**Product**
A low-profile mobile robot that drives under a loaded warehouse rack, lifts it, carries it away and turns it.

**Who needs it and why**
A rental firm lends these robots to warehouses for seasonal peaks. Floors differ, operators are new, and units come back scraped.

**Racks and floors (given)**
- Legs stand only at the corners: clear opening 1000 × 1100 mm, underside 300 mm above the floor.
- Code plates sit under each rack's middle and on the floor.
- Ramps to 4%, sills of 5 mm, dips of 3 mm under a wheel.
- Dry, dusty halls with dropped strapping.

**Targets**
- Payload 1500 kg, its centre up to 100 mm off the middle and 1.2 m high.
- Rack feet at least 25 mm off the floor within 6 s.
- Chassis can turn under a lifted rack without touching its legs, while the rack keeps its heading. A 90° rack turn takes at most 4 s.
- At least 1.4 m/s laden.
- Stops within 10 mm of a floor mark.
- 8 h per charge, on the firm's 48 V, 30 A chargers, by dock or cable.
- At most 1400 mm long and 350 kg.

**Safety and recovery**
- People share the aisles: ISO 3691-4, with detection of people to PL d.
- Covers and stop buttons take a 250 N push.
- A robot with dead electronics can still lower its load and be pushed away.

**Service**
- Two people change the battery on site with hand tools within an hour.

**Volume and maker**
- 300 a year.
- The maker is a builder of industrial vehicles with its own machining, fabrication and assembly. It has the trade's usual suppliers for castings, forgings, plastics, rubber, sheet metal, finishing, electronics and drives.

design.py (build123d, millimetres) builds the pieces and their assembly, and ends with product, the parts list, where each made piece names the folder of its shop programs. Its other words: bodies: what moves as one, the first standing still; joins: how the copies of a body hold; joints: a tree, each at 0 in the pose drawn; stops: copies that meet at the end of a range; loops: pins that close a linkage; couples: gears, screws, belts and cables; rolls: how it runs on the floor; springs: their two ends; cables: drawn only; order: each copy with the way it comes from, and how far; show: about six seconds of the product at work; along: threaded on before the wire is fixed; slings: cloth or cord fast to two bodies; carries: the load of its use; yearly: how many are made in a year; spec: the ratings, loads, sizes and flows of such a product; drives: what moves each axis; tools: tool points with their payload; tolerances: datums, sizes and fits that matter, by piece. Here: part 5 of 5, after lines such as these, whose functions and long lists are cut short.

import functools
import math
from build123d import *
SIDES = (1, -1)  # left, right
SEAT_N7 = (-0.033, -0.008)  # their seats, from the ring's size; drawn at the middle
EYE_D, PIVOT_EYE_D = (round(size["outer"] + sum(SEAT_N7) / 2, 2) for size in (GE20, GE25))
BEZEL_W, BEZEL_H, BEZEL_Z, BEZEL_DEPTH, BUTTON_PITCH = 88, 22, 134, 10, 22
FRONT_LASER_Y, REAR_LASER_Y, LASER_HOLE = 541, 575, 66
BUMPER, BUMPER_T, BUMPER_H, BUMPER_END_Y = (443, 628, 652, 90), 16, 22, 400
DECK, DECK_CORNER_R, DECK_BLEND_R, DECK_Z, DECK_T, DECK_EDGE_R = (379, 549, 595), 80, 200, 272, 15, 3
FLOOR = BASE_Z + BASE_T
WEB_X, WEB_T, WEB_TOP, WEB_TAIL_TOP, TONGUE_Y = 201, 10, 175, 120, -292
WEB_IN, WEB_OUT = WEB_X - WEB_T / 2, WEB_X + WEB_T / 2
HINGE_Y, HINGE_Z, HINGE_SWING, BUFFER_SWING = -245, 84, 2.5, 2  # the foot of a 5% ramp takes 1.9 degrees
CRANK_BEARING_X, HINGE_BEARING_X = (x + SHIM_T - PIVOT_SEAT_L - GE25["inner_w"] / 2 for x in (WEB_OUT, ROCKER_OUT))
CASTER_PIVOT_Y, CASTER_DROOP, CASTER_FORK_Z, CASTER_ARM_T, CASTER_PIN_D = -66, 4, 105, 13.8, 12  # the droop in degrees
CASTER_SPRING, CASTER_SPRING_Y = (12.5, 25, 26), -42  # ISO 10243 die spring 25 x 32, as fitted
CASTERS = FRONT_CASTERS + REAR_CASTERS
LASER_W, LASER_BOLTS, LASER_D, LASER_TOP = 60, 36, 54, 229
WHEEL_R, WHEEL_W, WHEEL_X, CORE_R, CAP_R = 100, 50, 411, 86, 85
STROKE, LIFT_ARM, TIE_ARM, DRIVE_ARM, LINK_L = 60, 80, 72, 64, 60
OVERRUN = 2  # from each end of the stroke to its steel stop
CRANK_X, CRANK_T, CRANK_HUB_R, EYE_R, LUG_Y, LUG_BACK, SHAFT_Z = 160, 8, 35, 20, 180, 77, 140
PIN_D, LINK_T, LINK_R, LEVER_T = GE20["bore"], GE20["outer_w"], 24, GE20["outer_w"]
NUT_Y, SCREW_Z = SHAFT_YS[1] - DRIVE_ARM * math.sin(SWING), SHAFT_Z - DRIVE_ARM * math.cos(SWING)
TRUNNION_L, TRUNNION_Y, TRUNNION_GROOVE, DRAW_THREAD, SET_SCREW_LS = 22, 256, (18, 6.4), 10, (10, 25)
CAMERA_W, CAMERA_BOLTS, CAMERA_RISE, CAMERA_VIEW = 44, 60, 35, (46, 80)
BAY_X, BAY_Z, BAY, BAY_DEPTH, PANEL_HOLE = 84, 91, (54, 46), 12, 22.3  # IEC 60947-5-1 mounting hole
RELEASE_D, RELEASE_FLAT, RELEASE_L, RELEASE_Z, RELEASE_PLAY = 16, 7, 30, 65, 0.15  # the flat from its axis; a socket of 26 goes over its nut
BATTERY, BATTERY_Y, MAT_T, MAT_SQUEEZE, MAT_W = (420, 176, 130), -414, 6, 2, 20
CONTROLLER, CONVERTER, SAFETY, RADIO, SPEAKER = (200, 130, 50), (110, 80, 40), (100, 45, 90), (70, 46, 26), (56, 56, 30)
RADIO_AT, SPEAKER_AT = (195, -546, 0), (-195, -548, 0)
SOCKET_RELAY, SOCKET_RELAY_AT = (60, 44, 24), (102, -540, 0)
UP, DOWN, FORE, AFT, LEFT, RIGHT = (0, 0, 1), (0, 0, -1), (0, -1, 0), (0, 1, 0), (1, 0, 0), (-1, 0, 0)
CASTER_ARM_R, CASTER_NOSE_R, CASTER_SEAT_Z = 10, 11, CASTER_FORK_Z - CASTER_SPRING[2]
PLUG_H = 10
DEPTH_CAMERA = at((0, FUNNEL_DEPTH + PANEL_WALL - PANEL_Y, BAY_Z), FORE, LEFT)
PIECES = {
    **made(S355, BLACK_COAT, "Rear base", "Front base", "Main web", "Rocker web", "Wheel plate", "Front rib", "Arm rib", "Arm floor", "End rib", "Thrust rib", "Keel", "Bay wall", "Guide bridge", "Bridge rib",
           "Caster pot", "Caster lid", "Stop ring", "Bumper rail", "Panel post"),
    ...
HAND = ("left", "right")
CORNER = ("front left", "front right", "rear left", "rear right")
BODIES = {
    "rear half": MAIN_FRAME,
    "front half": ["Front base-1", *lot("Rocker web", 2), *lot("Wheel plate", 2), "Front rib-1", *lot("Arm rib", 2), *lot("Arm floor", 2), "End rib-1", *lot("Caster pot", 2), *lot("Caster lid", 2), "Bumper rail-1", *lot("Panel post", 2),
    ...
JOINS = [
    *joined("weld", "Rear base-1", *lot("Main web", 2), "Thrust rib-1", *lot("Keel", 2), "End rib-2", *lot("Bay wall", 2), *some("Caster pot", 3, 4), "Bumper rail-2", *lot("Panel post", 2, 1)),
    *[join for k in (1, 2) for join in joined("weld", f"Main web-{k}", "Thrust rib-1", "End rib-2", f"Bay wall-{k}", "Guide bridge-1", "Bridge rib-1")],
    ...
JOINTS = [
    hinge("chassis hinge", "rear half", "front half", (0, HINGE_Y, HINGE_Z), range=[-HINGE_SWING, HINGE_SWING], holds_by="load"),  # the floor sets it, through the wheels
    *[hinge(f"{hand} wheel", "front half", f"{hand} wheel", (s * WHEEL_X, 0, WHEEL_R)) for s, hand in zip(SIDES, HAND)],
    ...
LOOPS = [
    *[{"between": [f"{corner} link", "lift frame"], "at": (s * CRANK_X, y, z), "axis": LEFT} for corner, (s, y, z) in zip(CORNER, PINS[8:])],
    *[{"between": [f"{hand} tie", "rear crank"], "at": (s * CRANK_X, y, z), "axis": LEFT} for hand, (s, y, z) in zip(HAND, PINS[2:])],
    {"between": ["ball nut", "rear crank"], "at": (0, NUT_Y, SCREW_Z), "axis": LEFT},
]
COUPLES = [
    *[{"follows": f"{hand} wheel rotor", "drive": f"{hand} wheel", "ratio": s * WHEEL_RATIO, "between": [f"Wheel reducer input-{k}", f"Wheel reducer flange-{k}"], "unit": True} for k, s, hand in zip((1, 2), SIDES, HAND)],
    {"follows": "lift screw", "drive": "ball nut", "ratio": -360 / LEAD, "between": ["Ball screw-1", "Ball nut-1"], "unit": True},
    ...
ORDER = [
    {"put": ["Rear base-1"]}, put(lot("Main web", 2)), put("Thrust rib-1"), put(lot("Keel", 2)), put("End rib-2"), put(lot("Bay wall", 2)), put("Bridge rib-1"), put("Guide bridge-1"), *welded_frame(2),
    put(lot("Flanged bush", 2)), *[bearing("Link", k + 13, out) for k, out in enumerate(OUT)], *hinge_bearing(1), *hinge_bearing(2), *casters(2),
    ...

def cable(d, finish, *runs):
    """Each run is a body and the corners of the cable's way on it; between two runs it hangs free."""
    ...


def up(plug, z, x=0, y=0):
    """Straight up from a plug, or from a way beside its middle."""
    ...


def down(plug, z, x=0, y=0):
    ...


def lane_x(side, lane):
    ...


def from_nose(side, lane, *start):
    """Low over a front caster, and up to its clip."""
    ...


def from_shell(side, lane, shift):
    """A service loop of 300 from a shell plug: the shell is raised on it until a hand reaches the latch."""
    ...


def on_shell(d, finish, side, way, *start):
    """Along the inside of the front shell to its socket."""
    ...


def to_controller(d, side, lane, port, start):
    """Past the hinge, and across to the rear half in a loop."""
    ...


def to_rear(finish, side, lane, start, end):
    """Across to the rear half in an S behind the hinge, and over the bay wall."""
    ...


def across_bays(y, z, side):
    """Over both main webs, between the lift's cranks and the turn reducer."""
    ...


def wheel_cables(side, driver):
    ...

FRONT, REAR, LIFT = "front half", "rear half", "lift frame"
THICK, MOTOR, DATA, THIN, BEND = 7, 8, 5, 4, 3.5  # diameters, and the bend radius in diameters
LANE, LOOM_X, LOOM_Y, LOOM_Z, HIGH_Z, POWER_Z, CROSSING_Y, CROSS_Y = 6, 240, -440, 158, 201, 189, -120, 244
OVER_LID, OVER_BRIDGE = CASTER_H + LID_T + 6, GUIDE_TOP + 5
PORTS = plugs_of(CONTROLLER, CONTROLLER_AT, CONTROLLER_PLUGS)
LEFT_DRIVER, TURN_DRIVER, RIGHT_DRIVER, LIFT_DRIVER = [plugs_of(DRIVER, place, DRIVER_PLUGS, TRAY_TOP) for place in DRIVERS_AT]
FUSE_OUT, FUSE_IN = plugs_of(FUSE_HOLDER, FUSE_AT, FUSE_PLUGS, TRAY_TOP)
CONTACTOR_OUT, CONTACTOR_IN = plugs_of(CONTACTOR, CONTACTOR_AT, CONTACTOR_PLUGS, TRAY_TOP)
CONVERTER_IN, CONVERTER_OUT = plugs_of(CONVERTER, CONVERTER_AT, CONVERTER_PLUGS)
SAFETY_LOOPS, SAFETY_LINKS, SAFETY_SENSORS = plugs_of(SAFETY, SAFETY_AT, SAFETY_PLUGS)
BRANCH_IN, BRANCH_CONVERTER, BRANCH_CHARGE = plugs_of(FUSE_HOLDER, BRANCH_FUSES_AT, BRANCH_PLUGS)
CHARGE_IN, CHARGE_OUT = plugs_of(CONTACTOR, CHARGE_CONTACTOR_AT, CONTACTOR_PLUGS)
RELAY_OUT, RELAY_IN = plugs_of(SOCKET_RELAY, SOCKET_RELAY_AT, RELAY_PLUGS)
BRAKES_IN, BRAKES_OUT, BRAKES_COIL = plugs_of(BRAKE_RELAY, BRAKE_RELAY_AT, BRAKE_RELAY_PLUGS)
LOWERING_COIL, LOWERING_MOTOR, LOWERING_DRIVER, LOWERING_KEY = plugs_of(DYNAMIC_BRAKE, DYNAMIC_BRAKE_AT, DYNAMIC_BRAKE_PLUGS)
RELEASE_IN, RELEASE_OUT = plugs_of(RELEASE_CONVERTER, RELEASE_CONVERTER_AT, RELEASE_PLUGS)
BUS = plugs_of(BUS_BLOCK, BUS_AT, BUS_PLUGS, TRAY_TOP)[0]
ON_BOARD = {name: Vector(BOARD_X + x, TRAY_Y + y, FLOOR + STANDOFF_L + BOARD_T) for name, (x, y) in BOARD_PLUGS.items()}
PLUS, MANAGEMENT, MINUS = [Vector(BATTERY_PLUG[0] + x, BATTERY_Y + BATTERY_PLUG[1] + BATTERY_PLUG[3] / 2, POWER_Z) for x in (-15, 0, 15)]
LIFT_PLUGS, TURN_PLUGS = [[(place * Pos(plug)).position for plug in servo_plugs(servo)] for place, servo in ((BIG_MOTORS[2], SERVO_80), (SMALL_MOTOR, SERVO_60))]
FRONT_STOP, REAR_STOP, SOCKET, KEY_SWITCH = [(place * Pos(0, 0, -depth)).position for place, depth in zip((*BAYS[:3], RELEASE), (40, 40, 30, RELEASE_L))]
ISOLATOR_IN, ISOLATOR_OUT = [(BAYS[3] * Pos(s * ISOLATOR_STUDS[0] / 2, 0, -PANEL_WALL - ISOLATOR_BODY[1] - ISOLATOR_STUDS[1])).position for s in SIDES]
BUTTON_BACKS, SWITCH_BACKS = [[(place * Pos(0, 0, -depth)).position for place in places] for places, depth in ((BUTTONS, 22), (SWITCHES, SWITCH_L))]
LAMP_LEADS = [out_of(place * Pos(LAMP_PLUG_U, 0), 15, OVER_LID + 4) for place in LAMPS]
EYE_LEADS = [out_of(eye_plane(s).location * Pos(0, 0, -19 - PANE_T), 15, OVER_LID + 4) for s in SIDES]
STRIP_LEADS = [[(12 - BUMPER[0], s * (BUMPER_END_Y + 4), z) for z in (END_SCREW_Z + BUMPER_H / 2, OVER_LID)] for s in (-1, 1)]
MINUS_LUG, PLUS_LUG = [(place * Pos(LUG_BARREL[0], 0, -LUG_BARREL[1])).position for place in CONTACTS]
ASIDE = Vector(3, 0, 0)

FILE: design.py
# 48 V rail, 50 A lasting and 100 A for seconds: battery, main fuse, isolator, contactor and bus block (16 mm2), then a 40 A fuse and 2 x 6 mm2 to
#   each of the four servo drivers. The cores of one lead are drawn as one bundle, and plugs only where they stand on a unit
# Charging, 30 A in 6 mm2. The socket is dead until the charger's pilot pair closes the socket relay; it then feeds the battery's own port through the relay's
#   40 A fuse, and the relay's auxiliary contact tells the controller, which locks the wheels. The plus contact is dead until the safety controller closes
#   the charge contactor in the dock; it then feeds the battery through the 40 A branch fuse and the isolator.
# 24 V rail, 10 A: the converter, behind the isolator and the 10 A branch fuse, then the distribution board, with a fused branch each for the controller and its sensors (3 A),
#   the safety controller and the coils that it works (1 A), the drivers' logic (3 A), the four brakes, through the brake relay (3 A), and the four lamps (0.1 A).
# Each motor has an orange cable (three phases of 2.5 mm2 for 25 A, 75 A at peak, and the brake's pair) and a green encoder cable to its own driver; the lift's
#   orange cable runs through the dynamic brake.
# Controller: CAN to the drivers and the battery; Ethernet and 24 V to both lasers, the depth camera, both code cameras and the radio; inputs for the lift's two
#   limit switches, the deck's zero switch, the corner sensors, the buttons and the socket relay; outputs for the speaker and the board's lamp switches.
# Safety controller, on two channels: both lasers' OSSD pairs, both wheels' encoders, both stop buttons, both contact strips and the key switch's break contact.
#   Each wheel's driver has its own green lead to it, with the encoder's signals and the two torque-off lines. Stop buttons, strips and speed limit are PL d;
#   the lasers, of the 60 mm class, are PL b, scan 195 over the floor, and the depth camera backs the front one through the controller.
# Every trip is a monitored stop (SS1-r): the drivers brake at 1 m/s2, with 90 N m a wheel at most. At rest, or as soon as a wheel runs 0.1 m/s over that ramp,
#   the safety controller itself takes off the torque and drops contactor, brake relay and dynamic brake; it reads their contacts back before each start.
#   It picks the protective field by the speed, 3.3 m at 1.57 m/s: with no help from the drivers the laden robot stops in 1.7 m, and in 2.9 m down a 5% ramp.
#   CAN, 24 V for logic and for brakes, the enable of lift and turn, and the wheels' release line loop from plug to plug of the drivers in one violet cable.
# Brake release: the key switch in the tail trips the stop, and puts 24 V on both wheel brakes, for pushing; their motors then turn freely. Held the other way, it feeds
#   the lift's brake through the mirror contact of the dynamic brake, so only while its resistors lie across the motor: the full load sinks at 8 mm/s (1000 rpm, 8 A, 740 J).
#   Its 24 V comes from the release converter, which taps the 48 V rail ahead of the contactor; its 0 V runs on to the brakes with the release line.
#   This needs no controller, driver, main converter or board; with a flat battery the charger feeds it through the socket.
# The front shell's leads end in its two plugs. The rear lamps' leads plug into their boards, and are 300 longer than they are drawn
CABLES = [
    # 48 V
    cable(THICK, "red", (FRONT, PLUS, (PLUS.X, -180, POWER_Z)), (REAR, (-105, -121, POWER_Z), (FUSE_IN.X, -121, POWER_Z), *down(FUSE_IN, POWER_Z))),
    cable(THICK, "black", (FRONT, MINUS, (MINUS.X, -170, POWER_Z)), (REAR, (-75, -111, POWER_Z), (-236, -111, POWER_Z), (-236, BUS.Y + 17, POWER_Z), *down(BUS, POWER_Z, y=17))),
    cable(THICK, "red", (REAR, *up(FUSE_OUT, 135), (FUSE_OUT.X, 305, 135), (-180, 388, 135), (ISOLATOR_IN.X, 388, 135), (ISOLATOR_IN.X, 480, BAY_Z), ISOLATOR_IN)),
    cable(THICK, "red", (REAR, ISOLATOR_OUT, (ISOLATOR_OUT.X, 480, BAY_Z), (ISOLATOR_OUT.X, 376, 146), (-180, 376, 146), (-262, 300, 146), (-262, 240, 146), *down(CONTACTOR_IN, 146))),
    cable(THICK, "red", (REAR, *up(CONTACTOR_OUT, 132), *down(BUS, 132, y=-17))),
    cable(THICK, "black", (REAR, *up(BUS, 168, -3, -6), *down(LIFT_DRIVER[3], 168, -5, -6))),
    cable(THICK, "black", (REAR, *up(BUS, 180, -11, 6), *down(RIGHT_DRIVER[3], 180, y=6))),
    *[cable(THICK, "black", (REAR, *up(BUS, z, 11, y), *across_bays(12, z, -1), *down(driver[3], z, y=y))) for driver, y, z in ((TURN_DRIVER, -6, 172), (LEFT_DRIVER, 6, 180))],
    cable(THICK, "black", (FRONT, SOCKET, *down(RELAY_IN, BAY_Z))),
    cable(THICK, "black", (FRONT, *up(RELAY_OUT, BAY_Z + 4), (RELAY_OUT.X, BATTERY_Y - BATTERY[1] / 2, BAY_Z + 4))),
    cable(DATA, "red", (REAR, ISOLATOR_OUT - Vector(0, 0, 4), (ISOLATOR_OUT.X, 527, 72), (-120, 527, 78), (BRANCH_IN.X, 527, 98), *down(BRANCH_IN, 98))),
    cable(DATA, "red", (REAR, PLUS_LUG, (PLUS_LUG.X, 576, PLUS_LUG.Z), (-55, 576, 122), *down(CHARGE_IN, 122))),
    cable(DATA, "red", (REAR, *up(CHARGE_OUT, 137), *down(BRANCH_CHARGE, 137))),
    cable(DATA, "black", (REAR, MINUS_LUG, (MINUS_LUG.X, 574, MINUS_LUG.Z), (-50, 574, 64), (-98, 574, 64), (-98, 420, 64), (-98, 380, 100), (-98, BUS.Y, 100), *down(BUS, 100, 16))),
    cable(THIN, "red", (REAR, *up(BRANCH_CONVERTER, 108), *down(CONVERTER_IN, 108, 8))),
    cable(THIN, "black", (REAR, *up(BUS, 100, 15, 12), (CONVERTER_IN.X - 8, BUS.Y + 12, 100), *down(CONVERTER_IN, 100, -8))),
    # motors and encoders
    *wheel_cables(1, LEFT_DRIVER), *wheel_cables(-1, RIGHT_DRIVER),
    cable(MOTOR, "orange", ("lift actuator", *up(LIFT_PLUGS[0], LIFT_PLUGS[0].Z + 8)), (REAR, (-70, LIFT_PLUGS[0].Y - 45, HIGH_Z), *down(LOWERING_MOTOR, HIGH_Z))),
    cable(MOTOR, "orange", (REAR, *up(LOWERING_DRIVER, HIGH_Z), (LOWERING_DRIVER.X, LIFT_DRIVER[0].Y + 75, HIGH_Z), *down(LIFT_DRIVER[0], 172))),
    cable(THIN, "green", ("lift actuator", *up(LIFT_PLUGS[1], LIFT_PLUGS[1].Z + 8)), (REAR, (-70, LIFT_PLUGS[1].Y - 45, HIGH_Z), (-372, 352, HIGH_Z), (-372, LIFT_DRIVER[1].Y + 75, HIGH_Z), *down(LIFT_DRIVER[1], 172))),
    *[cable(d, finish, (LIFT, *up(plug + Vector(-6, 0, 9), plug.Z + 17)), (REAR, (x, plug.Y - 110, 175), (x, end.Y + 75, 148), (x, end.Y - 3, 168), *down(end, 168, y=-3)))
      for d, finish, plug, end, x in zip((THICK, THIN), ("orange", "green"), TURN_PLUGS, TURN_DRIVER, (260, 278))],
    # 24 V, CAN, enable and brake release
    cable(DATA, "red", (REAR, *up(CONVERTER_OUT, 163), (-60, CROSS_Y + 14, 163), (WEB_X + 15, CROSS_Y + 14, 163), *down(ON_BOARD["supply"], 163))),
    cable(THIN, "red", (REAR, *up(ON_BOARD["safety"], 188), *across_bays(14, 188, 1)[:1], (-70, CROSS_Y + 14, 188), *down(SAFETY_LINKS, 165, 14))),
    cable(THIN, "red", (REAR, *up(ON_BOARD["drivers"], 158), *down(TURN_DRIVER[2], 158, -3, 5))),
    cable(THIN, "red", (REAR, *up(ON_BOARD["brakes"], 132), *down(BRAKES_IN, 132))),
    cable(THIN, "red", (REAR, *up(BRAKES_OUT, 158), (365, 290, 158), *down(LEFT_DRIVER[2], 158, -3, 5))),
    cable(THIN, "yellow", (REAR, *up(SAFETY_LOOPS, 173, -15, 5), (-70, 526, 173), (-30, 536, 165), (215, 536, 154), *down(BRAKES_COIL, 154))),
    cable(DATA, "grey", (REAR, *up(ON_BOARD["controller"], 150), (230, 228, OVER_BRIDGE), (62, 228, OVER_BRIDGE), (62, -60, OVER_BRIDGE), *down(PORTS[17], OVER_BRIDGE))),
    cable(THIN, "violet", (REAR, *up(PORTS[16], OVER_BRIDGE), (54, -60, OVER_BRIDGE), (54, 236, OVER_BRIDGE), (300, 236, OVER_BRIDGE), *down(TURN_DRIVER[2], OVER_BRIDGE, -3, -5))),
    *[cable(THIN, "violet", (REAR, *up(first[2], 158, 3 * s, -5), *down(second[2], 158, y=-5))) for first, second, s in ((TURN_DRIVER, LEFT_DRIVER, 1), (LIFT_DRIVER, RIGHT_DRIVER, -1))],
    cable(THIN, "violet", (REAR, *up(TURN_DRIVER[2], 183, 3, 5), *across_bays(2, 183, 1), *down(LIFT_DRIVER[2], 183, 3, -5))),
    cable(THIN, "yellow", (REAR, *up(SAFETY_LINKS, 156, -14), *down(LOWERING_COIL, 156, y=5))),
    cable(THIN, "yellow", (REAR, *up(LOWERING_COIL, 156, y=-5), (LOWERING_COIL.X, 280, 156), *down(LIFT_DRIVER[2], 156, 3, 5))),
    cable(THIN, "yellow", (REAR, *up(SAFETY_LINKS, 163, -5), (-315, 330, 163), (-315, 250, 150), (-315, 230, 120), *down(CONTACTOR_OUT - Vector(16, 11, PLUG_H), 120))),
    cable(THIN, "yellow", (REAR, *up(SAFETY_LOOPS, 160, 4), *down(CHARGE_IN - Vector(8, 15, PLUG_H), 160))),
    cable(THIN, "grey", (REAR, *up(SAFETY_LINKS, 180, 5), (-62, 300, OVER_BRIDGE), (-62, -60, OVER_BRIDGE), *down(PORTS[12], OVER_BRIDGE))),
    cable(THIN, "violet", (FRONT, MANAGEMENT, (MANAGEMENT.X, -240, POWER_Z)), (REAR, *down(PORTS[1], 140))),
    cable(THIN, "red", (REAR, KEY_SWITCH + ASIDE, (3, 554, RELEASE_Z), (-87, 554, RELEASE_Z), (-87, 512, RELEASE_Z), (-84, 512, 156), (-240, 512, 156), (LOWERING_KEY.X, 400, 156), *down(LOWERING_KEY, 156, y=5))),
    cable(THIN, "red", (REAR, *up(LOWERING_KEY, 156, y=-5), (-394, 280, 156), *down(RIGHT_DRIVER[2], 156, -3, 5))),
    cable(THIN, "red", (REAR, *up(CONTACTOR_IN, 120, 5), (-261, 215, 120), (-261, 300, 120), *down(RELEASE_IN, 120, 3))),
    cable(THIN, "black", (REAR, *up(BUS, 96, 10, 19), *down(RELEASE_IN, 96, -3))),
    cable(THIN, "red", (REAR, *up(RELEASE_OUT, 130), (-315, 351, 130), (-350, 351, 130), *down(LOWERING_KEY, 130))),
    # lasers' fields, wheel speeds, stop buttons, contact strips and key switch
    to_rear("yellow", -1, 2, from_nose(-1, 2, (-LASER_W / 2, -555, 150), (-190, -555, 150), (lane_x(-1, 2), -520, 150)), [(lane_x(-1, 2), 300, HIGH_Z), (-205, 410, 186), *down(SAFETY_SENSORS, 186, -5)]),
    cable(THIN, "yellow", (REAR, (-LASER_W / 2, 556, 163), (-70, 556, 163), *down(SAFETY_SENSORS, 166, 14))),
    cable(THIN, "green", (REAR, *up(LEFT_DRIVER[1], 191, y=8), *across_bays(4, 191, 1)[:1], (-100, CROSS_Y + 4, 191), (-100, 400, 191), *down(SAFETY_SENSORS, 180, 5))),
    cable(THIN, "green", (REAR, *up(RIGHT_DRIVER[1], 165, -6), (RIGHT_DRIVER[1].X - 6, 340, 165), (-250, SAFETY_SENSORS.Y, 165), *down(SAFETY_SENSORS, 165, -14))),
    to_rear("yellow", -1, 3, from_nose(-1, 3, FRONT_STOP, (FRONT_STOP.X, -530, BAY_Z), (lane_x(-1, 3), -530, BAY_Z), (lane_x(-1, 3), -505, OVER_LID)), [(lane_x(-1, 3), 300, HIGH_Z), (-215, 420, 180), *down(SAFETY_LOOPS, 180, -5)]),
    to_rear("yellow", -1, 4, from_nose(-1, 4, *STRIP_LEADS[0], (-330, -470, OVER_LID), (lane_x(-1, 4), -470, OVER_LID)), [(lane_x(-1, 4), 300, HIGH_Z), (-225, 425, 174), *down(SAFETY_LOOPS, 174, -10)]),
    cable(THIN, "yellow", (REAR, REAR_STOP, (REAR_STOP.X, 532, BAY_Z), (REAR_STOP.X - 12, 532, 146), (-60, 532, 146), *down(SAFETY_LOOPS, 150, 10, 4))),
    cable(THIN, "yellow", (REAR, *STRIP_LEADS[1], (-330, 430, OVER_LID), *down(SAFETY_LOOPS, 150, -15))),
    cable(THIN, "yellow", (REAR, KEY_SWITCH - ASIDE, (-3, 560, RELEASE_Z - 6), (-81, 560, RELEASE_Z - 6), (-81, 490, RELEASE_Z - 6), (-84, 490, 150), *down(SAFETY_LOOPS, 150, 15, -4))),
    # lamps
    *[on_shell(THIN, "black", side, 1, *lead) for side, lead in zip(SIDES, LAMP_LEADS)],
    to_rear("black", 1, 5, from_shell(1, 5, -4), [(lane_x(1, 5) + 10, 185, 160), *down(ON_BOARD["lamp 1"], 150)]),
    to_rear("black", -1, 5, from_shell(-1, 5, -4), [(lane_x(-1, 5), CROSS_Y - 8, 180), *across_bays(-8, 180, -1), *down(ON_BOARD["lamp 2"], 180)]),
    cable(THIN, "black", (REAR, *LAMP_LEADS[2], (-230, 400, 150), (-160, 320, 156), (-150, CROSS_Y + 2, 156), (-60, CROSS_Y + 2, 172), (WEB_X + 15, CROSS_Y + 2, 172), (290, 240, 168), *down(ON_BOARD["lamp 3"], 150))),
    cable(THIN, "black", (REAR, *LAMP_LEADS[3], (310, 320, OVER_LID), *down(ON_BOARD["lamp 4"], 132))),
    # sensors, radio, buttons and speaker
    to_controller(DATA, 1, 0, 5, from_nose(1, 0, (LASER_W / 2, -555, 150), (180, -555, 150), (lane_x(1, 0), -520, 150))),

    to_controller(DATA, 1, 1, 4, from_nose(1, 1, (10, DEPTH_CAMERA.position.Y + 26, 81), (10, -526, 81), (lane_x(1, 1), -526, 81), (lane_x(1, 1), -510, OVER_LID))),
    to_controller(DATA, 1, 2, 3, from_nose(1, 2, *up(Vector(*RADIO_AT[:2], FLOOR + RADIO[2]), 100, y=-8), (lane_x(1, 2), -540, 125), (lane_x(1, 2), -505, OVER_LID))),
    to_controller(THIN, 1, 3, 10, from_nose(1, 3, *up(Vector(*SOCKET_RELAY_AT[:2], FLOOR + SOCKET_RELAY[2]), 118, y=-18), (lane_x(1, 3), -558, 118), (lane_x(1, 3), -505, OVER_LID))),
    on_shell(3, "grey", 1, 0, BUTTON_BACKS[2] + Vector(2, 0), (BUTTON_BACKS[2].X + 2, -576, BEZEL_Z), (190, -576, BEZEL_Z), (300, -515, 152)),
    *[cable(2, "grey", (FRONT, a + Vector(2, 0), a + Vector(2, 9), b + Vector(-2, 9), b + Vector(-2, 0))) for a, b in zip(BUTTON_BACKS, BUTTON_BACKS[1:])],
    *[on_shell(THIN, "grey", side, 2, *lead) for side, lead in zip(SIDES, EYE_LEADS)],
    to_controller(THIN, 1, 4, 9, from_shell(1, 4, 4)),
    to_controller(THIN, -1, 1, 2, from_shell(-1, 1, 4)),
    to_controller(THIN, -1, 0, 0, from_nose(-1, 0, *up(Vector(*SPEAKER_AT[:2], FLOOR + SPEAKER[2]), 120), (lane_x(-1, 0), -530, 136), (lane_x(-1, 0), -495, OVER_LID))),
    cable(DATA, "grey", (REAR, (-22, REAR_LASER_Y - LASER_W / 2, 158), (-22, 505, 158), (-54, 400, 190), (-54, 300, OVER_BRIDGE), (-54, -60, OVER_BRIDGE), *down(PORTS[13], OVER_BRIDGE))),
    cable(DATA, "grey", (REAR, (-15, -CAMERA_W / 2, 82), (-15, -60, 82), (-15, -60, 122), *down(PORTS[14], 122))),
    cable(DATA, "grey", (LIFT, (0, -CAMERA_W / 2, 202), (0, -130, 202)), (REAR, (0, -212, 150), (0, -212, 125), (0, -186, 125), *down(PORTS[8], 125))),  # a loose loop, for the stroke
    cable(THIN, "grey", (LIFT, SWITCH_BACKS[2], SWITCH_BACKS[2] - Vector(0, 0, 10)), (REAR, (-46, 380, 170), (-46, 380, OVER_BRIDGE), (-46, -60, OVER_BRIDGE), (-32, -120, 175), *down(PORTS[7], 175))),
    *[cable(THIN, "grey", (REAR, back, (back.X, -105, back.Z), *down(PORTS[11], z, x))) for back, z, x in zip(SWITCH_BACKS, (112, 140), (4, -4))],
]


def seats(diameter, *points):
    """The bearing seats of a piece, each by a point on its axis."""
    return {"features": [{"at": point, "d": diameter, "size": [round(limit - sum(SEAT_N7) / 2, 4) for limit in SEAT_N7]} for point in points]}


TOLERANCES = {
    "Keel": seats(EYE_D, (TRUNNION_Y, SCREW_Z, LEVER_T / 2)),
    "Drive lever": seats(EYE_D, (0, -DRIVE_ARM, LEVER_T / 2)),
    "Link plate": seats(EYE_D, *[(s * LINK_L / 2, 0, LINK_T / 2) for s in SIDES]),
    "Tie bar": seats(EYE_D, *[(s * LUG_Y, 0, LINK_T / 2) for s in SIDES]),
    "Cross tube": seats(PIVOT_EYE_D, *[(0, 0, s * CRANK_BEARING_X) for s in SIDES]),
    "Hinge housing": seats(PIVOT_EYE_D, (0, 0, HINGE_BEARING_X - WEB_IN)),
}

product = {
    "name": "Low-profile lifting and turning mobile robot, 1500 kg",
    "yearly": 300,
    "pieces": PIECES,
    "bodies": BODIES,
    "joins": JOINS,
    "joints": JOINTS,
    "loops": LOOPS,
    "couples": COUPLES,
    "stops": [{"joint": "lift", "at": 0, "between": ["Rest pad-1", "Flanged bush-1"]}, {"joint": "lift", "at": STROKE + OVERRUN, "between": ["Ball nut-1", "Stop sleeve-1"]},
              *[{"joint": "chassis hinge", "at": s * HINGE_SWING, "between": ["Stop ring-1", "Pivot pin-7"]} for s in SIDES],
              *[{"joint": f"{corner} caster droop", "at": end, "between": [f"Caster arm-{k}", f"Caster fork-{k}"]} for k, corner in enumerate(CORNER, 1) for end in (-CASTER_DROOP, 0)]],
    "springs": [{"copy": f"Caster spring-{k}", "from": [f"{corner} caster fork", (x, y + CASTER_SPRING_Y, CASTER_FORK_Z)], "to": [f"{corner} caster arm", (x, y + CASTER_SPRING_Y, CASTER_SEAT_Z)]}
                for k, corner, (x, y) in zip((1, 2, 3, 4), CORNER, CASTERS)],
    "slings": [["Bellows-1", REAR, LIFT]],
    # Laden, the wheels carry 2150 N each and need 57 N m on a 5% ramp. A 5 mm sill takes 36 J, and is crossed rolling at 0.3 m/s, with 80 J.
    # At the lift's peak the screw pulls 37.5 kN and its key bears 100 MPa; at the deck's, the reducer gives 70 N m under 2.5 kN. The drivers limit both peaks.
    "drives": [
        *[{"joint": f"{hand} wheel", "by": [f"Wheel motor-{k}", f"Wheel motor rotor-{k}"], "rated": 57, "peak": 170, "speed": 900, "brake": True} for k, hand in enumerate(HAND, 1)],
        {"joint": "lift", "by": ["Lift motor-1", "Lift motor rotor-1"], "rated": 22000, "peak": 30000, "speed": 15, "brake": True},
        {"joint": "deck turn", "by": ["Turn motor-1", "Turn motor rotor-1"], "rated": 340, "peak": 700, "speed": 45, "brake": True},
    ],
    "tools": [{"on": "Deck-1", "at": [0, 0, DECK_Z], "payload_kg": 1500}],
    "carries": [{"on": ["Deck-1"], "newtons": 14715}],
    "rolls": {"along": FORE, "wheels": [*[[f"{hand} wheel", f"Tyre-{k}"] for k, hand in enumerate(HAND, 1)], *[[f"{corner} caster roll", f"Caster wheel-{k}"] for k, corner in enumerate(CORNER, 1)]]},
    "cables": CABLES,
    "order": ORDER,
    "tolerances": TOLERANCES,
    "show": [{"move": {"roll": 500}, "seconds": 1.5}, {"move": {"lift": STROKE}, "seconds": 1.5}, {"light": True, "move": {"deck turn": 180}, "seconds": 2},
             {"move": {"roll": 0}, "seconds": 1.2}, {"move": {"lift": 0}, "seconds": 1}],
    "spec": {"size": [2 * BUMPER[0], 2 * BUMPER[1], DECK_Z], "grams": 285000, "volts": 48, "watts": 220, "run_hours": 8,
             "loads": [{"on": "Wheel core-2", "newtons": 7200, "way": [0, 0.4, 0.9], "at": [-WHEEL_X, 0, WHEEL_R - CORE_R]}, {"on": "Stop button-2", "newtons": 250, "way": FORE}]},
}
